**Background**

A rental firm hires out robot arms by the week to small factories for machine loading, packing and assembly. It needs its own six-axis collaborative arm, to stand on a bench beside people. Hirers bump the arms, mount them in a hurry and return them dirty. The firm overhauls each arm between hires.

**Goals**

- Payload 5 kg, reach 922 mm, 180°/s at every axis.
- At least 280° of turn at every axis.
- Repeatability within ±0.05 mm.
- At most 25 kg, so that one fitter can lift it.
- The arm holds its position when power fails.
- Nothing outside snags or traps fingers.
- Operators guide the arm, store positions and see its state at the tool end.
- Gears, seals, bearings and brakes can be changed with hand tools.

**Constraints**

- 1,000 arms a year, at a middle price.
- Tool face to ISO 9409-1-50-4-M6, with at least 1 A at 24 V for the tool.
- The firm's bench plates have four M8 threads on a 170 mm circle and two 8 mm dowels, 85 and 80 mm from the centre on opposite sides, midway between threads. The foot must stay within a 220 mm circle.
- One cable from the existing control box. It brings 48 V for the drives and separate 48 V supplies for brakes and logic (1.25 A each), all behind one breaker (16 A lasting, 30 A for a second), and a CAN bus. Typical draw is 300 W. The emergency stop is on the box.
- IP54, indoors, up to 40 °C.
- ISO 10218-1 and ISO/TS 15066 apply.
- The maker is a precision machine shop that assembles drives. It cuts no gears and winds no motors, and final assembly is by hand.

## Design

**What the load asks of each axis**

1. I size for 50 N at the tool face. Reach is 460 + 355 + 107 = 922 mm. With the wrist cocked, the tool face stands further out: 815 + √(107² + 100²) = 961 mm from the shoulder axis.

| Axis | Needed, level and loaded | Lasting torque available |
|---|---|---|
| Shoulder | 50 × 0.961 = 48 N m, plus the links: about 115 in all (estimate) | 130 N m |
| Elbow | 50 × 0.501 = 25 N m, about 43 with the links (estimate) | 87 N m |
| Wrist 1 | 50 × 0.146 = 7 N m, plus the wrist's own weight | 24 N m |
| Wrist 2 | 50 × 0.100 = 5 N m, plus the tool end | 24 N m |
| Wrist 3 | 50 N times the load's offset | 24 N m, so 0.48 m |
| Base | acceleration only, on a level bench | 87 N m |

At full stretch I estimate 12 kg m² about the base, with the motor's own inertia through the gear, so 87 N m reaches 180°/s in 12 × 3.14 / 87 = 0.43 s.

**Links that pass each other**

2. The links lie side by side, not in forks. At 140° of bend, two in-line tubes of 109 and 76 mm would still overlap for about 120 mm from the elbow axis, so a fork would need deep cut-outs. Here the upper arm runs 167 mm to one side of the base axis and the forearm 38 mm to the other. That leaves about 112 mm between the tubes.

3. The 38 mm are needed at the wrist. The last wrist cap reaches 74 mm behind its axis, and its rounded edge 79.5 mm when it is tilted about 25° at wrist 2. The forearm's plane is 107 + 38 = 145 mm away and its tube has a radius of 38 mm, so the tilted cap passes with 27.5 mm to spare. A finger needs 25 mm; a setback of 16 mm would leave 5.5 mm. The same gap sets the other two offsets: the upper arm passes the base housing at 167 − 2 × 70 = 27 mm, and the wrist housings pass each other at 107 − 2 × 40 = 27 mm. Fitted bands stand 0.8 mm proud and take up to 1.6 mm of that. With offsets 5 mm smaller, only 22 mm would be left.

**One drive per joint, in three sizes**

4. Each joint holds its own motor and gear. Motors in the base would need belts or nested shafts through every joint, just where the cables must run.

5. The gears are bought strain wave reducers, 100:1, with a crossed roller bearing. Planetary gears have backlash, which ±0.05 mm at 922 mm does not allow. 180°/s is 30 rpm, so the motors turn at 3,000 rpm, their rated speed.

6. Base and elbow share a size 25 gear. It is rated at 87 N m, too little for the shoulder's 115. The shoulder gets a size 32 gear (178 N m) on the same motor, which lasts at 1.75 × 100 × 0.75 = 131 N m. I don't use size 32 everywhere: it is 122 mm across and the elbow barrel only 110. The wrists use size 17.

7. Spring-applied brakes sit on the motor shafts. The shoulder's gives 3 × 100 = 300 N m, 2.6 times the loaded arm. The others give 160 N m at base and elbow and 32 N m at the wrists.

8. Each drive has one magnetic encoder on the motor and one on the output. One step in 2π × 922 / 0.05 = 116,000 a turn needs at least 17 bits at the output. A chosen shim sets that encoder's 0.5 mm read gap.

**Hollow links**

9. The links' seven housings are A356 castings, heat treated to T6, made in metal dies with sand cores. Milling from solid can't reach the inside of a closed tee. Pressure die casting needs cores that draw out, and these hollows widen behind their mouths. At 1,000 a year the dies pay.

10. Stress does not set the walls. In the upper arm's 109 mm tube with its 4 mm wall, the shoulder brake's 300 N m gives 300,000 × 54.5 / (1.82 × 10⁶) = 9 MPa; A356-T6 bears about 60 in fatigue. Casting and stiffness decide.

11. Links join by turned spigots in bored sockets, with about 0.04 mm of play, held by radial screws under rubber bands. At the base, ten M4 on 129 mm take 4 × 300 / (10 × 0.129) = 930 N each if the shoulder brake slams shut, about 106 MPa in shear; class 10.9 yields at about 540.

12. The foot is 190 mm across and 107.5 mm tall. At that height the shoulder turns 183 − 70 − 61 − 26 = 26 mm above the guard of the base socket; a foot 18 mm lower would leave 8 mm, which traps a finger. Its four M8 heads sink into the flare. Its unequal dowel holes let it seat only one way. It is not painted, because frequent mounting would chip the paint.

**Cables through the middle**

13. An outside hose would snag, so the wires run through a tube in each drive that turns with the output. At ±175° they twist 175 / 0.159 = 1,100° a metre in the base and 175 / 0.107 = 1,640° in the wrists. They are fine-stranded, lie loose in a PTFE liner and are tied on both sides at mid travel. The CAN pair has no screen, because a screened one would not bear this twist.

14. One chain of harnesses links the foot, six drive boards and the tool board. The power plugs don't pass the tubes, so each harness that runs through one is threaded and given its plugs on the bench.

**Dirt, knocks and the operator**

15. A PTFE ring under a rubber band closes each 0.5 mm joint gap. Covers and caps are moulded PC-ABS. They stand on pegs that set the 2 mm sponge gaskets to 1.35 mm, however hard the screws are tightened. The base socket stands 16 mm out of the foot and the tool socket 7.5 mm out of the tool end, where bare sockets would catch a sleeve. So a cone of the same height is glued round each as a guard, once the socket is in. The steeper one climbs at 64°, and a sleeve slides over it while its friction stays under 1 / tan 64° = 0.49; cloth on smooth metal has about 0.3. Bores of 30 and 13 mm leave room for the plugs' nuts, which must reach out of the guards to be turned.

16. The tool end has two buttons (guide and store), a light ring, an M8 socket and a flush contact block. Its board makes 24 V at 1.5 A.

**Making**

- Links: cast, then milled or turned, and drilled in jigs; all but the foot are painted.
- Output flanges and cable tubes: turned 7075-T6. Front plates, motor carriers and socket guards: turned and milled 6061-T6.
- Rotor shafts: turned 42CrMo4 with ground journals. Brake hubs: turned C45 with broached bores.
- Covers, caps, cable brackets and light ring: injection moulded. Gaskets: die cut. Bands: pressed rubber.
- Bought: gears, motor parts, brakes, encoders, bearings, seals, fasteners.

**Assembly and service**

1. Bond rotor to shaft and stator to carrier. Close the motor with its front plate; add brake, brake hub and wave generator.
2. Slide this cartridge into its housing from the output side. Fit and screw down the gear, then add inner seal, glide ring and output flange with its tube.
3. From the rear, fit board, output encoder, bracket and harness, and test the joint.
4. Build up from the foot. Plug in the base harness while its joint is held over the foot. Lead the other plugs through as the links join, tighten the radial screws, draw over them the bands that waited on the necks, and plug in from the open rear (at the tool end, from its open face). Covers go on last.

For service, the bands peel off and the links part at screws and plugs. Flats drive wave generator and brake hub, and neither is glued.

**Check against the brief**

- Payload: met on estimate, 130 against 115 N m at the shoulder. With the load's centre 0.2 m beyond the tool face, the shoulder needs about 124 N m and wrist 1 takes 50 × √(0.107² + 0.3²) = 16 N m plus its own weight, within its 24. The shoulder's 5% to spare is too little for an estimate, so its load must be worked out from weighed links. To be tested.
- Reach: met, 922 mm.
- Speed: 180°/s needs the motors' full rated speed, with nothing spare. To be tested loaded.
- Turn: met, 320° at the elbow and 350° elsewhere. Limits are in software only; there are no hard stops to save the cables. A joint freed by hand can overtwist them, so each needs a stop, which isn't in the model yet.
- Repeatability: to be tested.
- Mass: 24 kg budgeted, about 23.4 for the pieces by estimate and 0.6 for wires and the parts on the boards. That is 4% under 25, which an estimate can't settle; to be weighed.
- Holding without power: met on the brakes' ratings. They have no hand lever, so freeing a joint needs the control box on. In a power cut a clamped person would stay clamped, so each arm needs a battery pack that plugs into the base socket and frees one chosen joint at a time; the freed link drops and must be held. The pack is still to be designed: it must feed brakes and logic and command the boards over CAN.
- Snagging: met for the arm itself, by the friction sum for the guards, which are to be tried with a sleeve. A fitted plug and its cable still stand out. Finger traps: met by shape where links pass each other, as the joint gaps are closed and at least 25 mm is left everywhere else (25.4 mm between fitted bands, whose tolerances are still to be added up). But the links can fold onto each other. There the controller needs safety-rated limits that stop them 25 mm apart, the least gap for a finger in ISO 13854. The limits must also count the guard of the tool socket, which reaches 48 mm from its axis and would otherwise pass the wrist housings at 107 − 40 − 48 = 19 mm, and any plug fitted there, which stands out further. So far only each axis's own range is set; these limits must be written and tested before any arm is released.
- Storing and state at the tool end: met. Guiding: to be tested; it has its button, but there is no force sensor, so the controller must sense the hand through the drives.
- Hand-tool service: missed in part. Gears, seals and brakes come apart with hand tools and bearings with a puller, but the joint's harness can't leave the tube with its plugs on, so those at one end must first be taken off and renewed. That end needs plugs whose contacts release from the shell and pass the tube one by one; types that carry the current and fit the boards have to be found, and the model below doesn't have them. A burnt winding means a new carrier with its stator.
- Tool face: met, four M6 on 50 mm and a 63 mm spigot. Bench plate: met, four holes for M8 bolts on 170 mm, dowel holes at 85 and 80 mm, and a foot 190 mm across where 220 is allowed. Tool supply: 1.5 A by design, to be tested warm.
- Supply: the shoulder alone draws 12.7 A at lasting torque and full speed, so the controller must share current between axes. Brakes draw 0.85 A and logic 1 A by design, of 1.25 A each. 300 W typical is to be tested.
- IP54, 40 °C and both safety standards: to be tested. At full stretch the shoulder alone can move the tool face at 3.14 × 0.961 = 3 m/s, and several axes together move it faster, so the speed allowed near people must first be worked out from the contact limits of ISO/TS 15066. Of the drive boards, the shoulder's carries the most phase current, 12 A.
- Price: not costed; quotes for 1,000 a year are needed.
- Weak spots: the base's bearing is the smaller type, yet takes the whole arm's tilting moment, up to 300 N m in a brake stop. The gear supplier must confirm it. The wrist wires have the least margin in twist, 1,640 of the 1,710° a metre they bear, and need a life test; at ±140°, which the brief allows, they would twist 1,310°.

design.py (build123d, millimetres) builds the pieces and their assembly, and ends with product, the parts list, where each made piece names the folder of its shop programs. Its other words: bodies: what moves as one, the first standing still; joins: how the copies of a body hold; joints: a tree, each at 0 in the pose drawn; couples: gears, screws, belts and cables; order: each copy with the way it comes from, and how far; show: about six seconds of the product at work; stands: false if it is held, hung or bolted down; mounted: what a wall, door or bench holds; yearly: how many are made in a year; spec: the ratings, loads, sizes and flows of such a product; drives: what moves each axis; tools: tool points with their payload; harnesses: wires and cables with their ends, holds and runs, cut to length. Part 1 of 3:

FILE: design.py
"""Six-axis collaborative arm: 5 kg payload, 922 mm reach, three large and three small hollow drive units; the shoulder's has a heavier gear and brake."""
from math import cos, radians, tan
from types import SimpleNamespace as Sizes

from build123d import *


# ---- Axes
SHOULDER_HEIGHT = 183
UPPER_ARM = 460
FOREARM = 355
ARM_OFFSET = 167  # the upper arm's plane, beside the base axis
WRIST_OFFSET = 107
FORE_SETBACK = 38  # the forearm's plane lies behind the base axis, so that the last wrist cap swings past it and leaves room for a finger
TOOL_OFFSET = 100
ARM_RISE = 45
ELBOW_BEND = 90
TOOL_DIP = 42
TOOL_TURN = 20
RATIO = 100
JOINT_SPEED = 180

# ---- Fits, edges and threads
GAP = 0.5  # between links that turn on each other
SLIP = 0.04  # off the diameter of a spigot
SOCKET_PLAY = 0.04  # off the diameter of a spigot that radial screws hold, H7/g6; they are class 10.9, and clamp the socket on it at 3.4 N m (M4) or 1.4 N m (M3)
BOND = 0.06  # off the diameter of a glued seat
PILOT_PLAY = 0.08  # off the diameter of the motor's pilot in its housing
GEAR_PLAY, CENTRING = 0.01, 0.02  # off the gear's pilot, and off the other seats that centre wave generator and code rings, which are fine-turned to H6/g6
PRESS = 0.06  # onto the diameter of a pressed seat
JOURNAL_GRIP, BEARING_PLAY, BEARING_GRIP = 0.01, 0.01, 0.01  # bearing seats: ground to m5, bored to G6, and to N6 where the outer ring turns
LEAD_IN = 0.5
EDGE_BREAK = 0.3
STOCK = 1.5  # on cast faces that are machined
OVERRUN = 6  # cast bodies run on past their machined ends
CORE_PRINT, CAST_FILLET = 22, 2
APPROACH = 0.2  # holes start clear of their face
PITCH = {2.5: 0.45, 3: 0.5, 4: 0.7, 5: 0.8, 6: 1}
CLEARANCE = {2.5: 2.9, 3: 3.4, 4: 4.5, 5: 5.5, 6: 6.6, 8: 9}
CAP_HEAD = {2.5: (4.5, 2), 3: (5.5, 2.5), 4: (7, 3), 5: (8.5, 4), 6: (10, 5)}  # ISO 4762: head, key
BUTTON_HEAD = {3: (5.7, 1.65, 2)}  # ISO 7380: head, its height, key
SET_KEY = {2.5: 1.3, 3: 1.5}  # ISO 4026
SUNK_HEAD = {3: (6.72, 2), 4: (8.96, 2.5)}  # ISO 10642: head, key
COUNTERSINK = {3: 7.1, 4: 9.4}
PIN_D, PIN_LEN, PIN_PROUD = 3, 8, 2.5  # ISO 2338 clocking pins
PIN_SEAT, PIN_HOLE = 2.98, 3.1
DOWEL_LEN, DOWEL_DEPTH = 16, 4

# ---- Drive units: z runs from the gear's output face to the rear, x points to the housing's side port
OUTPUT_SCREWS = 8
PLATE_SCREW, PLATE_SCREWS_AT, PLATE_WELL, PLATE_FLOOR = (2.5, 5), 90, 5, 1.3  # two screws keep the motor shut without its gear
DOWEL_AT = 180
PILLAR_START = 60
PORT_SIDE, TUBE_SIDE, MOTOR_SIDE = 0, 120, 240  # the three groups of plugs between the pillars
PILOT_LEN = 2
RACE_PROUD = 3
BOARD_T = 1.6
READ_GAP = 0.5
SHIM_T, SHIM_W = 0.8, 3  # DIN 988: each joint is measured, and takes the shim of 0.1 to 1.5 that brings its output ring within 0.05 of the read gap
WASHER_ROOM, BALL_ROW, SEAL_GRIP = 1, 0.6, 0.2
RETAINER_D, RETAINER_BORE, RETAINER_T, RETAINER_NIP = 46.5, 34, 2, 0.2  # the fixed bearing stands so far out of its seat that the retainer bears on it alone
RETAINER_PCD, RETAINER_HOLE, RETAINER_SCREW, RETAINER_SCREWS = 42, 2.7, (2.5, 8), 4
HUB_SCREWS_AT, HUB_GROOVE, HUB_CLEAR = (135, 225), 0.3, 0.4  # the brake hub's set screws stand in a groove of the shaft, which ends short of the tube's bearing
CORD, GROOVE_W, GROOVE_DEPTH = 1.5, 2.2, 1.15  # O-ring
TUBE_PITCH, TUBE_FLAT, TUBE_PROUD = 0.75, 0.5, 1  # the cable tube ends in a fine thread with one flat
BRACKET_T, BRACKET_BAR, BRACKET_EAR = 2, 4, 7.5
POST_W, POST_T, POST_LEN, POST_EYE = 6, 3, 16, 12
SLOTS, POLES = 18, 16
WINDOW_CORNER = 3.5
HEAD_W, HEADS_AT = 5, (120, 60)
BOARD_PLAY, PILLAR_TAP, PILLAR_PILOT = 0.1, 8, 1.2
TIE_SLOT, TIE_SPAN = (3.2, 1.8), 6
MOUNT_L, MOUNT_W, MOUNT_H, MOUNT_FLOOR, MOUNT_SCREW = 13, 8, 7.5, 2.5, (3, 8)
MOUNT_SINK, MOUNT_CORNER, MOUNT_ACCESS, MOUNT_TAP = 1, 4.5, 6.5, 6.5  # the milled seat in an arm's spigot, the hole for the key opposite, and the depth of a blind thread
BUSH_WALL, BUSH_LEN, BUSH_BARB = 0.75, 4, 0.1
LINER_WALL = 0.5
BEARINGS = {6805: (25, 37, 7, 28.8), 6803: (17, 26, 5, 19.9), 6701: (12, 18, 4, 14)}  # bore, outside, width, and where the rings part

LARGE = Sizes(
    name="Large", nose=6, flange_t=8, socket_wall=4, rebate=13, radial_screw=(4, 12), radial_count=10,
    gear_d=98, gear_nose_d=82, roller_pcd=70, roller=3.5, race_bore=32, race_w=18, gear_flange_z=26, spline_z=34, gear_len=48,
    pitch_d=64, gear_pilot_d=67, cam_w=12, gear_pcd=90, gear_screw=(4, 40), gear_screws=12, out_pcd=54, out_screw=(6, 20),
    plate_t=6, carrier_flange_t=4, ledge_t=8, carrier_d=82, rear_wall_t=9, o_ring=73,
    stator_d=76, stator_bore=47, stack=25, end_turn=5, rotor_d=46, rotor_bore=28,
    bearing_name=6805, seal=(25, 32, 4), nose_seal=(22, 28, 4), hub_d=43, shaft_bore=20, collar_d=32, flat=11.4,
    fixed_bearing=True, cam_pitch=1, cam_nut_af=30, cam_nut_t=4, hub_screw=(3, 8),
    brake_d=66, brake_len=18, brake_pcd=56, brake_start=PILLAR_START, brake_screw=(3, 20), brake_sink=3.5, brake_flat=29, sleeve_d=30, sleeve_af=28, lead_slot=16,
    hub_t=8.5, web_t=3, ring_d=42, ring_bore=30, ring_t=2, head_t=2.5, tube_d=19, tube_bore=13.5, tube_bearing_name=6803, hub_bore=16, nut_af=19, nut_t=3,
    pillar_pcd=73, pillar_thread=3, pillar_len=32, pillar_af=5.5, pillar_stud=6,
    board_d=84, board_bore=22, port_flat=39, motor_flat=39, upper_len=28, bracket_screw=(3, 8), unit_len=180,
    plugs={"J1": (PORT_SIDE, 28, -12.5), "J2": (PORT_SIDE, 28, 8), "J3": (TUBE_SIDE, 28, -12.8), "J4": (TUBE_SIDE, 31, 3.5), "J5": (MOTOR_SIDE, 28.5, 0), "J6": (MOTOR_SIDE, 28.5, -17.5),
           "J7": (TUBE_SIDE, 28, 16.5), "J8": (MOTOR_SIDE, 28.5, -10.2)})
SMALL = Sizes(
    name="Small", nose=4, flange_t=5, socket_wall=3, rebate=8.5, radial_screw=(3, 8), radial_count=8,
    gear_d=70, gear_nose_d=57, roller_pcd=46, roller=2.8, race_bore=24, race_w=12, gear_flange_z=18, spline_z=22, gear_len=30,
    pitch_d=43, gear_pilot_d=48, cam_w=8, gear_pcd=63.5, gear_screw=(3, 25), gear_screws=8, out_pcd=34, out_screw=(3, 10),
    plate_t=4, carrier_flange_t=4, ledge_t=6, carrier_d=56, rear_wall_t=7, o_ring=53,
    stator_d=50, stator_bore=31, stack=13, end_turn=3.5, rotor_d=30, rotor_bore=19.5,
    bearing_name=6803, seal=(17, 23, 3), nose_seal=(15, 21, 3), hub_d=30, shaft_bore=13, collar_d=22, flat=7.5,
    fixed_bearing=False, cam_pitch=0.75, cam_nut_af=19, cam_nut_t=3, hub_screw=(2.5, 6),
    brake_d=43, brake_len=13, brake_pcd=36, brake_start=PILLAR_START, brake_screw=(2.5, 16), brake_sink=2.5, brake_flat=17.5, sleeve_d=20.5, sleeve_af=19, lead_slot=12,
    hub_t=7, web_t=2.5, ring_d=28, ring_bore=20, ring_t=1.5, head_t=1.5, tube_d=12, tube_bore=8.5, tube_bearing_name=6701, hub_bore=11, nut_af=14, nut_t=2.5,
    pillar_pcd=49, pillar_thread=2.5, pillar_len=24, pillar_af=4.5, pillar_stud=5,
    board_d=66, board_bore=14, port_flat=27, motor_flat=30, upper_len=22, bracket_screw=(2.5, 6), unit_len=124,
    plugs={"J1": (PORT_SIDE, 20, -8.5), "J2": (PORT_SIDE, 20, 7.5), "J3": (TUBE_SIDE, 24.5, -3), "J4": (TUBE_SIDE, 23, 10), "J5": (MOTOR_SIDE, 21, 0), "J6": (MOTOR_SIDE, 21, -12)})
LARGE.wiring = Sizes(bus="AWG14", plug="MR60", phase="AWG18", bundle=5.5, plug_h=20, lead_pitch=2.4, motor_way=45,
                     motor_len=100, brake_len=67, tube_tails=(28, 35), port_tails=(42, 30))
SMALL.wiring = Sizes(bus="AWG16", plug="MR30", phase="AWG22", bundle=4.8, plug_h=10, lead_pitch=1.7, motor_way=33,
                     motor_len=74, brake_len=52, tube_tails=(17, 28), port_tails=(32, 27))
# the shoulder carries the whole arm: the large motor and board, behind a size 32 gear and with a larger brake
HEAVY = Sizes(**vars(LARGE) | dict(
    name="Shoulder", gear_d=122, gear_nose_d=102, roller_pcd=88, roller=4.5, race_bore=48, race_w=20, gear_flange_z=30, spline_z=40, gear_len=57,
    pitch_d=81, gear_pilot_d=90, cam_w=15, gear_pcd=112, gear_screw=(5, 45), out_pcd=70, o_ring=96, brake_d=76, brake_pcd=62, brake_start=40, unit_len=189))

for _d in (LARGE, HEAVY, SMALL):
    _d.bearing, _d.tube_bearing = BEARINGS[_d.bearing_name], BEARINGS[_d.tube_bearing_name]
    _d.port_z = _d.nose - GAP
    _d.rim_z = _d.port_z - GAP
    _d.radial_z = (_d.rim_z - _d.flange_t) / 2
    _d.race_d = _d.roller_pcd - 2
    _d.cup_z = _d.race_w - RACE_PROUD
    _d.cam_z = _d.gear_len - _d.cam_w
    _d.cam_thread_z, _d.cam_thread_end = _d.cam_z - _d.cam_nut_t - 1, _d.cam_z + _d.cam_pitch
    _d.carrier_z = _d.gear_len + _d.plate_t
    _d.ledge_z = _d.carrier_z + _d.carrier_flange_t
    _d.seal_z = _d.gear_len + PILOT_LEN
    _d.front_floor_z = _d.seal_z + _d.seal[2] + 1
    _d.front_bearing_z = _d.front_floor_z + WASHER_ROOM * _d.fixed_bearing
    _d.stack_z = _d.front_bearing_z + _d.bearing[2] + 1
    _d.rear_bearing_z = _d.stack_z + _d.stack + _d.bearing[2]
    _d.hub_z = _d.rear_bearing_z + _d.bearing[2]
    _d.washer_z = _d.front_floor_z if _d.fixed_bearing else _d.hub_z
    _d.brake_z = _d.rear_bearing_z + _d.rear_wall_t
    _d.board_z = _d.brake_z + _d.pillar_len
    _d.board_top = _d.board_z + BOARD_T
    _d.motor_ring_z = _d.board_z - _d.head_t - READ_GAP - _d.ring_t
    _d.output_ring_z = _d.board_top + _d.head_t + READ_GAP
    _d.tube_bearing_z = _d.motor_ring_z + _d.ring_t - _d.tube_bearing[2]
    _d.hub_screw_z = _d.motor_ring_z - _d.hub_t + _d.hub_screw[0] - GAP
    _d.shim_z = _d.output_ring_z - SHIM_T
    _d.nut_z = _d.output_ring_z + _d.ring_t + _d.web_t
    _d.tube_end = _d.nut_z + _d.nut_t + TUBE_PROUD
    _d.bracket_z = _d.board_top + _d.upper_len
    _d.post_r = _d.port_flat - POST_W / 2
    _d.pillar_hole = _d.pillar_thread + 2 * BOARD_PLAY
    _d.track_r = (_d.ring_d + _d.ring_bore) / 4
    _d.shaft_end_d = _d.bearing[0] - 1
    _d.tube_seat_d = _d.tube_d - 1
    _d.hub_flat = _d.hub_bore / 2 - TUBE_FLAT

# ---- Covers, bands and seals
COVER_H, COVER_WALL, COVER_EDGE = 10, 2.5, 6
COVER_SCREW, COVER_WELL, COVER_FLOOR = (3, 10), 7.4, 1.2
BOSS_D = 9
GASKET_T, GASKET_GAP = 2, 1.35
WASHER_T, WASHER = 0.5, {2.5: (2.7, 6), 3: (3.2, 7)}  # nylon washers seal the screw holes of covers and caps
CAP_SLANT, CAP_SEAM, CAP_WALL, CAP_EDGE, CAP_CROWN = 17, 33, 2.2, 10, 2
CAP_SCREW, CAP_GRIP, CAP_WELL, CAP_HOLE, CAP_COLUMN, BOARD_NOTCH = (2.5, 25), 18.5, 6.3, 2.7, 8.2, 11
# covers and caps stand on spigots (pads) in seats of the housing's bosses, which locate them and set the gasket's squeeze
COVER = Sizes(slant=0, inset=7.5, screw=COVER_SCREW, pad_d=6.2, seat_d=6.5, seat_depth=1, boss_len=12, boss_fillet=CAST_FILLET)
CAP = Sizes(slant=CAP_SLANT, inset=5.5, screw=CAP_SCREW, pad_d=5, seat_d=5.2, seat_depth=2, boss_len=9, boss_fillet=1.2)
# a band is smaller than its seat by over twice its moulding tolerance, and is bedded in sealant; it has its moulded size here, and stands BAND_GRIP proud when fitted
BAND_T, BAND_LAP, BAND_GRIP = 1.5, 2.5, 0.8
# a glide ring is stretched over a bead into a groove of its own width; it is smaller than the groove by more than it grows in 30 K
GLIDE_T, GLIDE_W, GLIDE_STRETCH, BEAD_W, BEAD_H = 1, 2.2, 0.004, 0.6, 0.3
ARM_BAND_W, ARM_SPIGOT, ARM_SPIGOT_WALL = 24, 22, 7
ARM_SCREW = (4, 10)  # its tip stays inside the spigot's wall, off the wires
MOUNT_SEAT_LEN = (ARM_SPIGOT + MOUNT_W) / 2 + 1
DRAFT = 1

# ---- Housings: r and wall of the barrel, side from its front face to the side port's axis, reach from its axis to the port's face
BASE = Sizes(drive=LARGE, r=70, wall=4, side=75, neck_r=69.5, blend=2.5, lid=COVER, cover_screws=6, cover_start=30)
BASE.reach = ARM_OFFSET - BASE.side - GAP
SHOULDER = Sizes(**{**vars(BASE), "drive": HEAVY, "reach": 110}, band_r=70, arm_screws=12)
ELBOW = Sizes(drive=LARGE, r=55, wall=4, side=84, neck_r=54.5, blend=8, lid=COVER, cover_screws=4, cover_start=45, reach=UPPER_ARM - SHOULDER.reach, flare=36)
CORNER = Sizes(drive=LARGE, r=ELBOW.r, wall=4.5, neck_r=54, blend=4, lid=COVER, cover_screws=4, cover_start=45, reach=108, band_r=46, arm_screws=10, back=60)
WRIST = Sizes(drive=SMALL, r=40, wall=3.5, side=46, neck_r=39.5, blend=3.5, lid=CAP, cover_screws=3, cover_start=PILLAR_START)
WRIST.reach = WRIST_OFFSET - WRIST.side - GAP
FORE = Sizes(**{**vars(WRIST), "neck_r": 38, "side": WRIST.side + FORE_SETBACK, "reach": FOREARM - CORNER.reach}, flare=26)

for _h in (BASE, SHOULDER, ELBOW, WRIST, FORE):
    _h.axis_z = _h.drive.nose + _h.side
    _h.rear_z = _h.drive.unit_len - COVER_H - GASKET_GAP if _h.lid is COVER else _h.axis_z + CAP_SEAM
CORNER.axis_z = ELBOW.axis_z - ARM_OFFSET - FORE_SETBACK
CORNER.rear_z = CORNER.axis_z - CORNER.back
SOCKET_STEP = 2.5  # the shoulder that a spigot stops on

# ---- Foot
FOOT_R, FOOT_RIM, FOOT_FLARE, FOOT_WALL = 95, 19, 47, 6
FOOT_ROUND, FOOT_COVE = 16, 45
FOOT_H = SHOULDER_HEIGHT - BASE.side - GAP
FOOT_DECK, FOOT_DECK_T = 42, 5  # closes the foot from below
FOOT_PCD, FOOT_BOLT, FOOT_SPOT, FOOT_SEAT = 170, 8, 15, 16  # four M8 bolts go in from above, their heads sunk in the flare
FOOT_DOWEL, FOOT_DOWEL_DEPTH, FOOT_DOWELS_X = 8, 10, (85, -80)  # two 8 H7, unlike far out: turned any other way, the foot stands on the pins
FOOT_LUGS, FOOT_LUG_W = 8, 24
FLANGE_TIE_R, FOOT_PLUGS = 38, {"power": (LARGE.wiring.plug, 0, -24), "control": ("JST SM 4", 0, -42)}
DECK_TIE_XY, DECK_TIE_BOSS, DECK_TIE_Z = (0, 24), 16, 51
INLET_Z, INLET_THREAD, INLET_PITCH, INLET_FACE, INLET_SPOT, INLET_LEN, INLET_PROUD = 61, 20, 1.5, 68, 26, 14, 18
INLET_GUARD = 30, 34, 52  # the cone round the socket: bore, and outside at its mouth and base
EARTH_XY, EARTH_BOSS, EARTH_Z, EARTH_SCREW = (22, 0), 10, 57, (4, 8)
LUG_T = 0.8

# ---- Tool end, in the last drive's output frame; the face is ISO 9409-1-50-4-M6
TOOL_FACE = WRIST.axis_z - TOOL_OFFSET
ISO_SPIGOT, ISO_SPIGOT_H, ISO_RECESS, ISO_RECESS_DEPTH, ISO_PCD, ISO_THREAD, ISO_DEPTH = 63, 6.5, 31.5, 6, 50, 6, 9
TOOL_PLATE, TOOL_PILOT = 6, 2
TOOL_CORD, TOOL_GROOVE_W, TOOL_GROOVE_DEPTH = 1, 1.4, 0.75  # O-ring round the flange's pilot
TOOL_SEAM = TOOL_FACE + ISO_SPIGOT_H + TOOL_PLATE
TOOL_BORE, TOOL_LEDGE_BORE, TOOL_LEDGE_Z, TOOL_LEDGE_T = 63, 49, -13.5, 5
TOOL_SCREW, TOOL_SCREWS, TOOL_PCD, TOOL_SINK, TOOL_SINK_D, TOOL_PIN_AT = (3, 8), 5, 71.5, 3.2, 6, 72
TOOL_BOARD_D, TOOL_BOARD_BORE, TOOL_BOARD_PCD, TOOL_BOARD_START, TOOL_BOARD_SCREW, TOOL_BOARD_SCREWS = 62, 12, 55, 30, (2.5, 6), 3
RELIEF_R, RELIEF_W, RELIEF_ARC, RELIEF_DEPTH = 27, 8, 88, 0.5  # the tool board rests on three lands at its screws, and its copper stands clear of the ledge
RELIEF_START = TOOL_BOARD_START - 180 / TOOL_BOARD_SCREWS
GROMMET_D, GROMMET_BORE, GROMMET_LIP = 14, 3.5, 1.5
LIGHT_W = 8
LIGHT_Z = SMALL.port_z - SMALL.rebate - LIGHT_W
# six windows behind the ring flare outward and leave webs 4 wide, so that the side-firing lamps light nine tenths of its round
LIGHT_WINDOWS, WINDOW_Z, WINDOW_H, WINDOW_END_D, WINDOW_END_AT, WINDOW_ARC = 6, LIGHT_Z + 1, 5, 25, 42, 20
BUTTONS_AT, BUTTON_Z, BUTTON_L, BUTTON_W, BUTTON_H, BUTTON_FLOOR, BUTTON_WALL = (0, -72), -24.5, 21, 14, 4.5, 36.5, 1.5
SWITCH_THREAD, SWITCH_PITCH, SWITCH_LEN = 7, 0.75, 8
OUTLET_AT, OUTLET_THREAD, OUTLET_PITCH, OUTLET_FACE, OUTLET_SPOT, OUTLET_LEN, OUTLET_PROUD = 144, 8, 1, 38.5, 13, 9, 9  # M8 socket, IEC 61076-2-104
OUTLET_GUARD = 13, 15, 22.4
CONTACT_R, CONTACT_L, CONTACT_W = 24, 20, 7
TOOL_PLUGS = {"J1": (210, 14, 0), "J2": (257, 13, 0), "J3": (BUTTONS_AT[0], 18, 0), "J4": (BUTTONS_AT[1], 19.5, 1.5), "J5": (OUTLET_AT, 16, -2), "J6": (60, 16, 0)}
OUTLET_NETS, CONTACT_NETS = ["AI", "AO", "DI1", "DI0", "+24V_TOOL", "DO1", "DO0", "GND"], ["+24V_TOOL", "RS485A", "RS485B", "GND"]
POWER_NETS, CONTROL_NETS = ["+48V", "GND", "PE"], ["+48V_LOGIC", "+48V_BRAKE", "CANH", "CANL"]  # the two plugs of the bus


# ---- Sketches, patterns and holes that the pieces share
def bevel(size):
    return chamfer, size


def radius(size):
    return fillet, size


LEAD, BREAK = bevel(LEAD_IN), bevel(EDGE_BREAK)
UP, DOWN = (Align.CENTER, Align.CENTER, Align.MIN), (Align.CENTER, Align.CENTER, Align.MAX)
FLIP = Rot(180, 0, 0)


def lean(height, angle=DRAFT):
    return height * tan(radians(angle))


def half_section(corners, frame=Location()):
    """Half a section about the frame's z axis, through corners (r, z) or (r, z, bevel or radius)."""
    with BuildSketch() as sketch:
        with BuildLine():
            Polyline(*[corner[:2] for corner in corners], close=True)
        make_face()
        for r, z, (finish, size) in (corner for corner in corners if len(corner) == 3):
            finish(sketch.vertices().sort_by_distance((r, z, 0))[0], size)
    return frame * Plane.XZ.location * sketch.sketch


def ring_section(bore, outside, z0, z1):
    return half_section([(bore / 2, z0), (outside / 2, z0), (outside / 2, z1), (bore / 2, z1)])


def on_circle(pcd, z, count, start=0, turn=Location()):
    """Places on a bolt circle, their z along the axis."""
    return [Rot(0, 0, start + 360 * k / count) * Pos(pcd / 2, 0, z) * turn for k in range(count)]


def round_about(r, z, count, start=0):
    """Places on a cylinder, their z pointing outward."""
    return on_circle(2 * r, z, count, start, Rot(0, 90, 0))


def drill(places, d, depth):
    with Locations(*[place * Pos(0, 0, APPROACH) for place in places]):
        Cylinder(d / 2, depth + APPROACH, align=DOWN, mode=Mode.SUBTRACT)


def tap_drill_depth(d, depth):
    return depth + 2 * PITCH[d]


def tap_blind(places, d, depth):
    drill(places, d, depth)
    drill(places, d - PITCH[d], tap_drill_depth(d, depth))


def countersink(places, d, depth):
    drill(places, CLEARANCE[d], depth)
    with Locations(*[place * Pos(0, 0, APPROACH) for place in places]):
        Cone(d / 2, COUNTERSINK[d] / 2 + APPROACH, (COUNTERSINK[d] - d) / 2 + APPROACH, align=DOWN, mode=Mode.SUBTRACT)


def socket_r(r, d):
    return r - BAND_T - d.socket_wall


def radial_places(r, d):
    return round_about(r, d.radial_z, d.radial_count, 180 / d.radial_count)


def gear_places(d, z):
    return on_circle(d.gear_pcd, z, d.gear_screws, 180 / d.gear_screws, FLIP)


def plate_screw_places(d, z):
    return on_circle(d.gear_pcd, z, 2, PLATE_SCREWS_AT, FLIP)


def dowel_place(d, z):
    return on_circle(d.gear_pcd, z, 1, DOWEL_AT, FLIP)


def output_places(d, z):
    return on_circle(d.out_pcd, z, OUTPUT_SCREWS, 180 / OUTPUT_SCREWS, FLIP)


def pillar_places(d, z):
    return on_circle(d.pillar_pcd, z, 3, PILLAR_START)


def brake_places(d, z):
    return on_circle(d.brake_pcd, z, 3, d.brake_start)


def retainer_places(z):
    return on_circle(RETAINER_PCD, z, RETAINER_SCREWS, 0, FLIP)


def hub_screw_places(d, r):
    return [round_about(r, d.hub_screw_z, 1, at)[0] for at in HUB_SCREWS_AT]


def cover_places(h, z=0):
    return on_circle(2 * (h.r - h.lid.inset), z, h.cover_screws, h.cover_start)


def seat_places(h, above=0):
    """On the floors of the seats for the lid's spigots, z along the barrel and pointing out."""
    if h.lid is COVER:
        return [rear_frame(h) * place for place in cover_places(h, above - COVER.seat_depth)]
    return [Pos(0, 0, lean(place.position.X, CAP_SLANT)) * place for place in cover_places(h, h.rear_z + above - CAP.seat_depth)]


def side_frame(h):
    """On the barrel's axis, z along the side port and x to the rear."""
    return Plane((0, 0, h.axis_z), x_dir=(0, 0, 1), z_dir=(1, 0, 0)).location


def side_axis(h):
    return Axis((0, 0, h.axis_z), (1, 0, 0))


def port_frame(h):
    """The frame of the output flange that sits in the side port."""
    return side_frame(h) * Pos(0, 0, h.reach - h.drive.port_z)


def rear_frame(h):
    """On the face that takes the cover, z pointing out."""
    return Pos(0, 0, h.rear_z) * (FLIP if h is CORNER else Rot(0, -h.lid.slant, 0))


def arm_screw_places(h, r, along, count):
    return [side_frame(h) * place for place in round_about(r, along, count, 180 / count)]


def band_screw_places(h):
    return arm_screw_places(h, h.band_r - BAND_T, h.reach - ARM_SPIGOT / 2, h.arm_screws)


def spigot_screw_places(h, mate):
    return arm_screw_places(h, socket_r(mate.band_r, LARGE), h.reach + ARM_SPIGOT / 2, mate.arm_screws)


def mount_seat_r(mate):
    return socket_r(mate.band_r, LARGE) - ARM_SPIGOT_WALL + MOUNT_SINK


def mount_place(h, mate, above=0):
    """On the flat seat for the tie mount inside an arm's spigot, z toward the arm's axis."""
    return Pos(h.reach + ARM_SPIGOT / 2, 0, h.axis_z - mount_seat_r(mate) + above)


def access_place(h, mate):
    """Outside the spigot, opposite the tie mount; the mate's socket covers it."""
    return mount_place(h, mate, mount_seat_r(mate) + socket_r(mate.band_r, LARGE))


# ---- Cast bodies: the skin of each link, and the room that its sand core leaves
def barrel_ends(h):
    if h is CORNER:
        return h.rear_z, h.drive.port_z
    return h.drive.nose, h.rear_z + lean(h.r, h.lid.slant)


def tee_skin(h, neck):
    """A barrel and a neck of the given outline, blended where they meet."""
    low, high = barrel_ends(h)
    with BuildPart() as skin:
        with Locations(Pos(0, 0, low - OVERRUN) * Rot(0, 0, 180)):
            Cylinder(h.r, high - low + 2 * OVERRUN, align=UP)
        revolve(half_section([(0, 0), *neck, (0, neck[-1][1])], side_frame(h)), side_axis(h))
        fillet(skin.edges().filter_by(GeomType.BSPLINE), h.blend)
    return skin.part


def cast_ledge(h):
    """The web that carries the drive, cut back in the side port to let the wires by"""
    d, inside = h.drive, h.r - h.wall + 0.1
    bore, front, back = d.carrier_d / 2 - STOCK, d.ledge_z - STOCK, d.ledge_z + d.ledge_t
    rib = CAST_FILLET + 0.5
    with BuildPart() as ledge:
        revolve(half_section([(bore, front), (inside, front, radius(CAST_FILLET)), (inside, front - rib), (h.r - 0.6, front - rib), (h.r - 0.6, back + rib),
                              (inside, back + rib), (inside, back, radius(CAST_FILLET)), (bore, back)], Rot(0, 0, 180)), Axis.Z)
        if h.r > ELBOW.r:
            split(bisect_by=Plane.YZ.offset(d.gear_d / 2 + 2), keep=Keep.BOTTOM)
    return ledge.part


def cast_bosses(h):
    """The bosses for the lid's screws, under the rear face"""
    rear = Plane(rear_frame(h))
    with BuildPart() as bosses:
        with BuildSketch(Plane.XY.offset(h.rear_z)) as plan:
            Circle(h.r + BOSS_D)
            Circle(h.r - h.wall + 0.1, mode=Mode.SUBTRACT)
            with PolarLocations(h.r - h.lid.inset + BOSS_D / 2, h.cover_screws, h.cover_start):
                SlotCenterToCenter(BOSS_D, BOSS_D)
            fillet([max(flank.vertices(), key=lambda end: Vector(end).length) for flank in plan.edges().filter_by(GeomType.LINE)], h.lid.boss_fillet)
        extrude(amount=h.r, both=True)
        split(bisect_by=rear.offset(-h.lid.boss_len))
        split(bisect_by=rear.offset(STOCK), keep=Keep.BOTTOM)
    return bosses.part


def tee_room(h, barrel, neck):
    """The hollow of barrel and neck, round the ledge that carries the drive and the bosses for the cover."""
    with BuildPart() as room:
        revolve(half_section([(0, barrel[0][1]), *barrel, (0, barrel[-1][1])], Rot(0, 0, 180)), Axis.Z)
        revolve(half_section([(0, 0), *neck, (0, neck[-1][1])], side_frame(h)), side_axis(h))
        if h is not CORNER:
            add(cast_ledge(h), mode=Mode.SUBTRACT)
        add(cast_bosses(h), mode=Mode.SUBTRACT)
    return room.part


def drive_barrel(h):
    low, high = barrel_ends(h)
    return [(h.r - h.wall, low - CORE_PRINT), (h.r - h.wall, high + CORE_PRINT)]


def collar(inside, bore, start, end):
    """The inside of a neck where it thickens for a socket."""
    way = 1 if end > start else -1
    return [(inside, start - way * (inside - bore + 4)), (bore, start - way * 3), (bore, end + way * CORE_PRINT)]


def joint_casting(h):
    """A housing whose side port takes the output flange of its neighbour."""
    d = h.drive
    inside, seat = h.neck_r - h.wall, h.reach - d.port_z - d.flange_t
    return (tee_skin(h, [(h.neck_r, 0), (h.neck_r, h.reach + OVERRUN)]),
            tee_room(h, drive_barrel(h), [(inside, 0), *collar(inside, socket_r(h.r, d) - SOCKET_STEP, seat, h.reach)]))


def shoulder_casting():
    h = SHOULDER
    inside = h.neck_r - h.wall
    return (tee_skin(h, [(h.neck_r, 0), (h.neck_r, h.reach + OVERRUN)]),
            tee_room(h, drive_barrel(h), [(inside, 0), *collar(inside, socket_r(h.band_r, LARGE) - STOCK, h.reach - ARM_BAND_W, h.reach)]))


def arm_casting(h, mate):
    """A tube that grows out of a joint's barrel and flares to the band of its mate."""
    spigot, mouth, end = socket_r(mate.band_r, LARGE), mate.band_r - GAP, h.reach + ARM_SPIGOT
    inside, bore = h.neck_r - h.wall, spigot - ARM_SPIGOT_WALL
    outside = [(h.neck_r, 0), (h.neck_r, h.reach - h.flare, radius(90)), (mouth, h.reach - 4, radius(12)), (mouth, h.reach + STOCK),
               (spigot + STOCK, h.reach + 2 * STOCK), (spigot + STOCK, end + OVERRUN)]
    belly = (inside + mouth - h.wall) / 2
    hollow = [(inside, 0), (inside, h.reach - h.flare, radius(50)), (belly, h.reach - h.flare / 2, radius(10)), (belly, h.reach - 8), (bore, h.reach - 3), (bore, end + CORE_PRINT)]
    return tee_skin(h, outside), tee_room(h, drive_barrel(h), hollow)


def corner_casting():
    h, d = CORNER, LARGE
    mouth, waist, inside = h.band_r - GAP, h.reach - ARM_BAND_W, h.r - h.wall
    barrel = [(inside, h.rear_z - CORE_PRINT), *collar(inside, socket_r(h.r, d) - SOCKET_STEP, -d.flange_t, d.port_z)]
    neck = [(h.neck_r - h.wall, 0), *collar(mouth - h.wall + GAP, socket_r(h.band_r, d) - STOCK, waist, h.reach)]
    return tee_skin(h, [(h.neck_r, 0), (mouth, waist), (mouth, h.reach + OVERRUN)]), tee_room(h, barrel, neck)


# ---- Machined features of the links
def cut_round(corners, frame=Location()):
    revolve(half_section(corners, frame), Axis(frame), mode=Mode.SUBTRACT)


def cut_socket_end(r, bore, face, rebate, depth, frame):
    """Faces a neck, with a rebate for the band outside and a socket inside."""
    cut_round([(0, face - depth), (bore, face - depth), (bore, face, LEAD), (r - BAND_T, face), (r - BAND_T, face - rebate),
               (r + 1, face - rebate), (r + 1, face + 2 * OVERRUN), (0, face + 2 * OVERRUN)], frame)


def cut_flange_fixing(r, d, frame=Location()):
    """Radial screw holes, and the notch for the flange's clocking pin."""
    countersink([frame * place for place in radial_places(r - BAND_T, d)], d.radial_screw[0], d.socket_wall + 1)
    with Locations(frame * Pos(r - BAND_T - d.socket_wall / 2, 0, d.radial_z - PIN_D / 2 - GAP)):
        Box(d.socket_wall + 2, PIN_HOLE, d.rebate, align=UP, mode=Mode.SUBTRACT)


def cut_flange_socket(h, frame):
    d = h.drive
    cut_socket_end(h.r, socket_r(h.r, d), d.port_z, d.rebate, d.port_z + d.flange_t, frame)
    cut_flange_fixing(h.r, d, frame)


def cut_arm_socket(h):
    cut_socket_end(h.band_r, socket_r(h.band_r, LARGE), h.reach, ARM_BAND_W, ARM_SPIGOT + GAP, side_frame(h))
    countersink(band_screw_places(h), ARM_SCREW[0], LARGE.socket_wall + 1)


def cut_arm_spigot(h, mate):
    r, end = socket_r(mate.band_r, LARGE) - SOCKET_PLAY / 2, h.reach + ARM_SPIGOT
    cut_round([(0, end), (r, end, LEAD), (r, h.reach), (mate.band_r + 1, h.reach), (mate.band_r + 1, end + 2 * OVERRUN), (0, end + 2 * OVERRUN)], side_frame(h))
    drill(spigot_screw_places(h, mate), ARM_SCREW[0], ARM_SPIGOT_WALL + 1)
    with BuildSketch(Plane.YZ.offset(end)) as seat:
        with Locations((0, h.axis_z - mount_seat_r(mate))):
            RectangleRounded(MOUNT_L + 2 * MOUNT_CORNER, 3 * MOUNT_CORNER, MOUNT_CORNER, align=(Align.CENTER, Align.MIN))
    extrude(seat.sketch, amount=-MOUNT_SEAT_LEN, mode=Mode.SUBTRACT)
    drill([mount_place(h, mate)], MOUNT_SCREW[0], ARM_SPIGOT_WALL)
    drill([access_place(h, mate)], MOUNT_ACCESS, ARM_SPIGOT_WALL + 1)


def cut_drive_seat(h):
    """The front face with its groove for the glide ring, and the ledge with its pilot bore, threads and dowel hole."""
    d, floor, groove = h.drive, h.r - BAND_T - GLIDE_T, h.drive.nose + BEAD_W
    cut_round([(0, d.nose), (floor + BEAD_H, d.nose, BREAK), (floor + BEAD_H, groove), (floor, groove), (floor, groove + GLIDE_W), (h.r + 1, groove + GLIDE_W),
               (h.r + 1, -2 * OVERRUN), (0, -2 * OVERRUN)])
    spot, behind = d.gear_d / 2 + GAP, d.ledge_z + d.ledge_t + 1
    cut_round([(0, d.nose), (spot, d.nose), (spot, d.ledge_z), (d.carrier_d / 2, d.ledge_z, LEAD), (d.carrier_d / 2, behind), (0, behind)])
    drill(gear_places(d, d.ledge_z), d.gear_screw[0], d.ledge_t)
    drill(dowel_place(d, d.ledge_z), PIN_SEAT, d.ledge_t)


def cut_cover_seat(h):
    with Locations(rear_frame(h)):
        Cylinder(h.r + 20, 50, align=UP, mode=Mode.SUBTRACT)
    drill(seat_places(h, h.lid.boss_len), h.lid.seat_d, h.lid.boss_len)
    drill(seat_places(h), h.lid.screw[0], h.lid.boss_len)


def joint_housing(h):
    skin, room = joint_casting(h)
    with BuildPart() as housing:
        add(skin)
        add(room, mode=Mode.SUBTRACT)
        cut_drive_seat(h)
        cut_cover_seat(h)
        cut_flange_socket(h, port_frame(h))
    return housing.part


def arm(h, mate):
    skin, room = arm_casting(h, mate)
    with BuildPart() as link:
        add(skin)
        add(room, mode=Mode.SUBTRACT)
        cut_drive_seat(h)
        cut_cover_seat(h)
        cut_arm_spigot(h, mate)
    return link.part


# ---- Links
FOOT_FLANGE = Pos(0, 0, FOOT_H - LARGE.port_z) * Rot(0, 0, 90)


def foot_outline(stock=0):
    return [(FOOT_R + stock, FOOT_RIM + stock / 2, radius(FOOT_ROUND)), (BASE.r + stock, FOOT_FLARE + stock / 2, radius(FOOT_COVE))]


def foot_section():
    """The turned faces of the foot."""
    bore, rebate, seat = socket_r(BASE.r, LARGE), FOOT_H - LARGE.rebate, FOOT_H - LARGE.port_z - LARGE.flange_t
    return half_section([(0, 0), (FOOT_R, 0, bevel(1)), *foot_outline(), (BASE.r, rebate), (BASE.r - BAND_T, rebate), (BASE.r - BAND_T, FOOT_H),
                         (bore, FOOT_H, LEAD), (bore, seat), (0, seat)])


def foot_bolt_places(z):
    return on_circle(FOOT_PCD, z, 4, 45)


def foot_dowel_places():
    return [Pos(x, 0, 0) * FLIP for x in FOOT_DOWELS_X]


def foot_hollows():
    """The cast rooms under and over the foot's deck"""
    skirt, bore, deck = FOOT_R - FOOT_WALL, socket_r(BASE.r, LARGE) - SOCKET_STEP, FOOT_DECK + FOOT_DECK_T
    with BuildPart() as under:
        revolve(half_section([(0, -OVERRUN), (skirt + 1, -OVERRUN), (skirt, FOOT_RIM - 2, radius(10)), (BASE.r - 3, FOOT_DECK, radius(5)), (0, FOOT_DECK)]), Axis.Z)
        with BuildSketch(Plane.XY.offset(FOOT_DECK + 1)):
            with PolarLocations((FOOT_PCD + FOOT_LUG_W) / 2 - 2, FOOT_LUGS):
                SlotCenterToCenter(FOOT_LUG_W, FOOT_LUG_W)
        extrude(amount=-(FOOT_DECK + 1 + STOCK), taper=2, mode=Mode.SUBTRACT)
    with BuildPart() as over:
        revolve(half_section([(0, deck), (bore - 1, deck, radius(4)), (bore + 1, FOOT_H + OVERRUN), (0, FOOT_H + OVERRUN)]), Axis.Z)
        with Locations((*EARTH_XY, deck)):
            Cone(EARTH_BOSS / 2 + 1, EARTH_BOSS / 2, EARTH_Z - deck, align=UP, mode=Mode.SUBTRACT)
        with Locations((*DECK_TIE_XY, deck)):
            Cone(DECK_TIE_BOSS / 2 + 1, DECK_TIE_BOSS / 2, DECK_TIE_Z - deck, align=UP, mode=Mode.SUBTRACT)
    return under.part, over.part


def inlet_place(out=0):
    return round_about(INLET_FACE + out, INLET_Z, 1, 90)[0]


def make_foot():
    hollows = foot_hollows()
    with BuildPart() as foot:
        revolve(foot_section(), Axis.Z)
        add(hollows, mode=Mode.SUBTRACT)
        drill(foot_bolt_places(FOOT_FLARE), FOOT_SPOT, FOOT_FLARE - FOOT_SEAT)
        drill(foot_bolt_places(FOOT_SEAT), CLEARANCE[FOOT_BOLT], FOOT_SEAT)
        drill(foot_dowel_places(), FOOT_DOWEL, FOOT_DOWEL_DEPTH)
        tap_blind([Pos(*EARTH_XY, EARTH_Z)], EARTH_SCREW[0], EARTH_SCREW[1] + 1)
        tap_blind([Pos(*DECK_TIE_XY, DECK_TIE_Z)], MOUNT_SCREW[0], MOUNT_TAP)
        cut_flange_fixing(BASE.r, LARGE, FOOT_FLANGE)
        drill([inlet_place(10)], INLET_SPOT, 10)
        drill([inlet_place()], INLET_THREAD, 10)
    return foot.part


def socket_guard(end, height, sizes, outline):
    """A cone round a socket, as high as the socket's end and cut to the outline that it is glued on."""
    bore, mouth, base = (size / 2 for size in sizes)
    deep = 1.5  # times its height, to reach the outline where that falls away
    with BuildPart() as guard:
        revolve(half_section([(bore, -deep * height), (mouth + deep * (base - mouth), -deep * height), (mouth, 0, radius(0.8)), (bore, 0)], end), Axis(end))
        cut_round(outline)
    return guard.part


def make_base_socket_guard():
    return socket_guard(inlet_place(INLET_PROUD), INLET_FACE + INLET_PROUD - BASE.r, INLET_GUARD,
                        [(0, 0), (FOOT_R, 0), *foot_outline(), (BASE.r, FOOT_H), (0, FOOT_H)])


def make_base_housing():
    return joint_housing(BASE)


def make_shoulder_housing():
    skin, room = shoulder_casting()
    with BuildPart() as housing:
        add(skin)
        add(room, mode=Mode.SUBTRACT)
        cut_drive_seat(SHOULDER)
        cut_cover_seat(SHOULDER)
        cut_arm_socket(SHOULDER)
    return housing.part


def make_upper_arm():
    return arm(ELBOW, SHOULDER)


def make_elbow_corner():
    skin, room = corner_casting()
    with BuildPart() as corner:
        add(skin)
        add(room, mode=Mode.SUBTRACT)
        cut_flange_socket(CORNER, Location())
        cut_cover_seat(CORNER)
        cut_arm_socket(CORNER)
    return corner.part


def make_forearm():
    return arm(FORE, CORNER)


def make_wrist_housing():
    return joint_housing(WRIST)


# ---- Covers, gaskets, bands and glide rings
def round_cover(h):
    top, inside, pad = h.r - lean(COVER_H, 2), h.r - COVER_WALL, GASKET_GAP + COVER.seat_depth
    with BuildPart() as room:
        revolve(half_section([(0, 0), (inside, 0), (top - COVER_WALL, COVER_H - COVER_WALL, radius(COVER_EDGE - COVER_WALL)), (0, COVER_H - COVER_WALL)]), Axis.Z)
        with Locations(*cover_places(h)):
            Cone(COVER_WELL / 2 + 2.2, COVER_WELL / 2 + 2.2 + lean(COVER_H), COVER_H, align=UP, mode=Mode.SUBTRACT)
    with BuildPart() as cover:
        revolve(half_section([(0, 0), (h.r, 0), (top, COVER_H, radius(COVER_EDGE)), (0, COVER_H)]), Axis.Z)
        add(room.part, mode=Mode.SUBTRACT)
        with Locations(*cover_places(h)):
            Cone(COVER.pad_d / 2 - lean(pad, 3), COVER.pad_d / 2, pad, align=DOWN)
        with Locations(*cover_places(h, COVER_FLOOR)):
            Cone(COVER_WELL / 2, COVER_WELL / 2 + lean(COVER_H), COVER_H, align=UP, mode=Mode.SUBTRACT)
        drill(cover_places(h, COVER_FLOOR), CLEARANCE[COVER_SCREW[0]], COVER_FLOOR + pad)
    return cover.part


def make_shoulder_cover():
    return round_cover(SHOULDER)


def make_elbow_cover():
    return round_cover(ELBOW)


def cap_section(inset):
    """The wrist cap's outside, or a surface that far inside it."""
    low, top = WRIST.rear_z - lean(WRIST.r, CAP_SLANT) - 1, SMALL.unit_len - inset
    r = WRIST.r + EDGE_BREAK - inset
    return half_section([(0, low), (r, low), (r - lean(top - low), top - CAP_CROWN, radius(CAP_EDGE - inset)), (WRIST.r / 2, top, radius(150)), (0, top)])


def make_wrist_cap():
    """Three columns in its wall stand in the housing's bosses; it touches nothing of the drive."""
    height, pad = SMALL.unit_len - WRIST.axis_z, 2 * CAP.seat_depth + GASKET_GAP
    with BuildPart() as room:
        revolve(cap_section(CAP_WALL), Axis.Z)
        with Locations(*seat_places(WRIST)):
            Cone(CAP_COLUMN / 2, CAP_COLUMN / 2 + lean(height), height, align=UP, mode=Mode.SUBTRACT)
    with BuildPart() as cap:
        revolve(cap_section(0), Axis.Z)
        add(room.part, mode=Mode.SUBTRACT)
        split(bisect_by=Plane(rear_frame(WRIST)).offset(GASKET_GAP))
        with Locations(*seat_places(WRIST)):
            Cone(CAP.pad_d / 2 - lean(pad), CAP.pad_d / 2, pad, align=UP)
        with Locations(*seat_places(WRIST, CAP_GRIP)):
            Cone(CAP_WELL / 2, CAP_WELL / 2 + lean(height), height, align=UP, mode=Mode.SUBTRACT)
            Cone(CAP_HOLE / 2, CAP_HOLE / 2 + lean(CAP_GRIP), CAP_GRIP, align=DOWN, mode=Mode.SUBTRACT)
    return cap.part


def gasket_bore(h):
    return h.r - min(h.wall, h.lid.inset - h.lid.seat_d / 2)


def gasket(h):
    """It is self-adhesive on one face, and stays on the housing."""
    longer = 2 * h.r * (1 / cos(radians(h.lid.slant)) - 1)
    with BuildPart() as sheet:
        with BuildSketch():
            for r, mode in ((h.r - EDGE_BREAK, Mode.ADD), (gasket_bore(h), Mode.SUBTRACT)):
                if longer:
                    SlotOverall(2 * r + longer, 2 * r, mode=mode)
                else:
                    Circle(r, mode=mode)
        extrude(amount=GASKET_T)
    return sheet.part


def make_shoulder_gasket():
    return gasket(SHOULDER)


def make_elbow_gasket():
    return gasket(ELBOW)


def make_wrist_gasket():
    return gasket(WRIST)


def revolved(section):
    with BuildPart() as piece:
        revolve(section, Axis.Z)
    return piece.part


def band(r, width):
    bore = r - BAND_T - BAND_GRIP
    return revolved(half_section([(bore, 0), (r, 0), (r, width, radius(0.5)), (bore, width)]))


def make_shoulder_gap_band():
    return band(SHOULDER.r, LARGE.rebate + GAP + BAND_LAP)


def make_elbow_gap_band():
    return band(ELBOW.r, LARGE.rebate + GAP + BAND_LAP)


def make_wrist_gap_band():
    return band(WRIST.r, SMALL.rebate + GAP + BAND_LAP)


def make_upper_arm_band():
    return band(SHOULDER.band_r, ARM_BAND_W)


def make_forearm_band():
    return band(CORNER.band_r, ARM_BAND_W)


def glide_section(h):
    outside = 2 * (h.r - BAND_T)
    under = round(GLIDE_STRETCH * outside, 1)
    return ring_section(outside - 2 * GLIDE_T - under, outside - under, 0, GLIDE_W)


def make_shoulder_glide_ring():
    return revolved(glide_section(SHOULDER))


def make_elbow_glide_ring():
    return revolved(glide_section(ELBOW))


def make_wrist_glide_ring():
    return revolved(glide_section(WRIST))


# ---- Tool end
def tool_body_section():
    d, r, bore, ledge = SMALL, WRIST.r, TOOL_BORE / 2, TOOL_LEDGE_BORE / 2
    socket, groove, floor = socket_r(r, d), bore + TOOL_GROOVE_W, TOOL_SEAM + TOOL_GROOVE_DEPTH
    return half_section([(bore, floor), (groove, floor), (groove, TOOL_SEAM),
                         (r, TOOL_SEAM, BREAK), (r, LIGHT_Z), (r - BAND_T, LIGHT_Z), (r - BAND_T, d.port_z, BREAK), (socket, d.port_z, LEAD),
                         (socket, -d.flange_t), (bore, -d.flange_t), (bore, TOOL_LEDGE_Z), (ledge, TOOL_LEDGE_Z),
                         (ledge, TOOL_LEDGE_Z - TOOL_LEDGE_T), (bore, TOOL_LEDGE_Z - TOOL_LEDGE_T)])


def tool_screw_places(z):
    return on_circle(TOOL_PCD, z, TOOL_SCREWS, 180 / TOOL_SCREWS, FLIP)


def tool_pin_place(turn=Location()):
    return on_circle(TOOL_PCD, TOOL_SEAM, 1, TOOL_PIN_AT, turn)


def tool_board_places(z):
    return on_circle(TOOL_BOARD_PCD, z, TOOL_BOARD_SCREWS, TOOL_BOARD_START)


def button_places():
    return [round_about(BUTTON_FLOOR, BUTTON_Z, 1, at)[0] for at in BUTTONS_AT]


def outlet_place(out=0):
    return round_about(OUTLET_FACE + out, BUTTON_Z, 1, OUTLET_AT)[0]


def make_tool_body():
    wall = WRIST.r - TOOL_BORE / 2
    with BuildPart() as body:
        revolve(tool_body_section(), Axis.Z)
        cut_flange_fixing(WRIST.r, SMALL)
        with BuildSketch(Plane.XY.offset(WINDOW_Z)):
            with BuildLine(mode=Mode.PRIVATE):
                middle = CenterArc((0, 0), WINDOW_END_AT, -WINDOW_ARC / 2, WINDOW_ARC)
            with PolarLocations(0, LIGHT_WINDOWS):
                SlotArc(middle, WINDOW_END_D)
        extrude(amount=WINDOW_H, mode=Mode.SUBTRACT)
        with BuildSketch(Plane.XY.offset(TOOL_LEDGE_Z)):
            with BuildLine(mode=Mode.PRIVATE):
                middle = CenterArc((0, 0), RELIEF_R, -RELIEF_ARC / 2, RELIEF_ARC)
            with PolarLocations(0, TOOL_BOARD_SCREWS, RELIEF_START):
                SlotArc(middle, RELIEF_W)
        extrude(amount=-RELIEF_DEPTH, mode=Mode.SUBTRACT)
        drill(tool_board_places(TOOL_LEDGE_Z), TOOL_BOARD_SCREW[0], TOOL_LEDGE_T)
        tap_blind(tool_screw_places(TOOL_SEAM), TOOL_SCREW[0], TOOL_SCREW[1] - 1)
        drill(tool_pin_place(FLIP), PIN_SEAT, PIN_LEN - PIN_PROUD)
        with BuildSketch(*[Plane(place) for place in button_places()]):
            RectangleRounded(BUTTON_L, BUTTON_W, 4)
        extrude(amount=BUTTON_H, mode=Mode.SUBTRACT)
        drill(button_places(), SWITCH_THREAD, wall - 2)
        drill([outlet_place(2)], OUTLET_SPOT, 2)
        drill([outlet_place()], OUTLET_THREAD, wall)
    return body.part


def tool_flange_section():
    spigot, pilot, back, shoulder = (ISO_SPIGOT - SLIP) / 2, (TOOL_BORE - SLIP) / 2, TOOL_SEAM + TOOL_PILOT, TOOL_FACE + ISO_SPIGOT_H
    return half_section([(0, TOOL_FACE + ISO_RECESS_DEPTH), (ISO_RECESS / 2, TOOL_FACE + ISO_RECESS_DEPTH), (ISO_RECESS / 2, TOOL_FACE, LEAD), (spigot, TOOL_FACE, LEAD),
                         (spigot, shoulder), (WRIST.r, shoulder, LEAD), (WRIST.r, TOOL_SEAM, BREAK), (pilot, TOOL_SEAM), (pilot, back, LEAD), (0, back)])

def iso_thread_places():
    return on_circle(ISO_PCD, TOOL_FACE, 4, 45, FLIP)


def iso_dowel_place():
    return on_circle(ISO_PCD, TOOL_FACE, 1, 180, FLIP)


def make_tool_flange():
    thick = TOOL_SEAM + TOOL_PILOT - TOOL_FACE
    with BuildPart() as flange:
        revolve(tool_flange_section(), Axis.Z)
        tap_blind(iso_thread_places(), ISO_THREAD, ISO_DEPTH)
        drill(iso_dowel_place(), ISO_THREAD, ISO_DEPTH)
        drill(tool_screw_places(TOOL_SEAM - TOOL_PLATE), TOOL_SINK_D, TOOL_SINK)
        drill(tool_screw_places(TOOL_SEAM - TOOL_PLATE), CLEARANCE[TOOL_SCREW[0]], TOOL_PLATE)
        drill(tool_pin_place(), PIN_HOLE, PIN_PROUD + GAP)
        with BuildSketch(Plane.XY.offset(TOOL_FACE)):
            with Locations((CONTACT_R, 0)):
                SlotOverall(CONTACT_L, CONTACT_W, rotation=90)
        extrude(amount=thick, mode=Mode.SUBTRACT)
    return flange.part


def make_tool_socket_guard():
    return socket_guard(outlet_place(OUTLET_PROUD), OUTLET_FACE + OUTLET_PROUD - WRIST.r, OUTLET_GUARD,
                        [(0, TOOL_FACE), (WRIST.r, TOOL_FACE), (WRIST.r, 0), (0, 0)])


def make_light_ring():
    bore = WRIST.r - BAND_T + BOND / 2
    return revolved(half_section([(bore + lean(LIGHT_W), 0), (WRIST.r + lean(LIGHT_W), 0), (WRIST.r, LIGHT_W), (bore, LIGHT_W)]))


def make_button_cap():
    with BuildPart() as cap:
        with BuildSketch():
            RectangleRounded(BUTTON_L - 0.2, BUTTON_W - 0.2, 4)
        extrude(amount=BUTTON_H)
        fillet(cap.edges().group_by(Axis.Z)[-1], 1.2)
        with BuildSketch():
            RectangleRounded(BUTTON_L - 2 * BUTTON_WALL, BUTTON_W - 2 * BUTTON_WALL, 4 - BUTTON_WALL)
        extrude(amount=BUTTON_H - BUTTON_WALL, mode=Mode.SUBTRACT)
    return cap.part


# ---- Made pieces of the drive units
def output_flange_section(h):
    d = h.drive
    r, race, room = socket_r(h.r, d) - SOCKET_PLAY / 2, (d.race_d + SLIP) / 2, d.gear_nose_d / 2 + 1
    rim = [(r, d.rim_z, BREAK), (max(room, r - 8), d.rim_z, BREAK), (max(room, r - 8), PILOT_LEN)]
    return half_section([(d.tube_seat_d / 2, -d.flange_t, BREAK), (r, -d.flange_t, LEAD), *rim, (race, PILOT_LEN, LEAD), (race, 0), (d.tube_seat_d / 2, 0, BREAK)])


def flange_pin_place(h):
    return round_about(socket_r(h.r, h.drive), h.drive.radial_z, 1)[0]


def flange_tie_place():
    return on_circle(2 * FLANGE_TIE_R, -LARGE.flange_t, 1, 90, FLIP)[0]


def radial_thread_depth(d):
    return d.radial_screw[1] - d.socket_wall + 1.5


def output_flange(h):
    d = h.drive
    with BuildPart() as flange:
        revolve(output_flange_section(h), Axis.Z)
        drill(output_places(d, -d.flange_t), CLEARANCE[d.out_screw[0]], d.flange_t)
        tap_blind(radial_places(socket_r(h.r, d), d), d.radial_screw[0], radial_thread_depth(d))
        drill([flange_pin_place(h)], PIN_SEAT, PIN_LEN - PIN_PROUD)
        if h is BASE:
            tap_blind([flange_tie_place()], MOUNT_SCREW[0], MOUNT_TAP)
    return flange.part


def make_base_output_flange():
    return output_flange(BASE)


def make_shoulder_output_flange():
    return output_flange(SHOULDER)


def make_elbow_output_flange():
    return output_flange(ELBOW)


def make_wrist_output_flange():
    return output_flange(WRIST)


def cut_flat(x, start, end):
    with Locations((x, 0, start)):
        Box(2, 2 * x, end - start, align=(Align.MIN, Align.CENTER, Align.MIN), mode=Mode.SUBTRACT)


def cut_keyed_bore(d, flat, start, end):
    """A bore with one flat, for a shaft whose own flat lies so far from the axis."""
    with BuildSketch() as bore:
        Circle(d / 2)
        with Locations((flat + CENTRING, 0)):
            Rectangle(2, d, align=(Align.MIN, Align.CENTER), mode=Mode.SUBTRACT)
    extrude(Pos(0, 0, start) * bore.sketch, amount=end - start, mode=Mode.SUBTRACT)


def cable_tube_section(d):
    """Pressed into the output flange; at the rear, a journal for its bearing and a threaded seat for the encoder hub."""
    bore, seat, r = d.tube_bore / 2, (d.tube_seat_d + PRESS) / 2, d.tube_d / 2
    journal, end, step = (d.tube_bearing[0] - CENTRING) / 2, (d.hub_bore - CENTRING) / 2, d.tube_bearing_z - 1
    return half_section([(bore, -d.flange_t, BREAK), (seat, -d.flange_t, BREAK), (seat, 0), (r, 0), (r, step), (journal, step), (journal, d.shim_z),
                         (end, d.shim_z), (end, d.tube_end, LEAD), (bore, d.tube_end, BREAK)])


def cable_tube(d):
    with BuildPart() as tube:
        revolve(cable_tube_section(d), Axis.Z)
        cut_flat(d.hub_flat, d.shim_z, d.tube_end)
    return tube.part


def make_large_cable_tube():
    return cable_tube(LARGE)


def make_shoulder_cable_tube():
    return cable_tube(HEAVY)


def make_small_cable_tube():
    return cable_tube(SMALL)


def front_plate_section(d):
    pilot, seat, seal, lip = (d.stator_d - CENTRING) / 2, (d.bearing[1] + BEARING_PLAY) / 2, d.seal[1] / 2, d.seal[1] / 2 - 1
    end = d.front_bearing_z + d.bearing[2]
    return half_section([(seal, d.seal_z, BREAK), (d.gear_pilot_d / 2, d.seal_z), (d.gear_pilot_d / 2, d.gear_len, BREAK), (d.gear_d / 2, d.gear_len, BREAK),
                         (d.gear_d / 2, d.carrier_z, BREAK), (pilot, d.carrier_z), (pilot, d.carrier_z + PILOT_LEN, LEAD), (d.hub_d / 2, d.carrier_z + PILOT_LEN, radius(1)),
                         (d.hub_d / 2, end, BREAK), (seat, end, BREAK), (seat, d.front_floor_z), (lip, d.front_floor_z),
                         (lip, d.seal_z + d.seal[2]), (seal, d.seal_z + d.seal[2])])
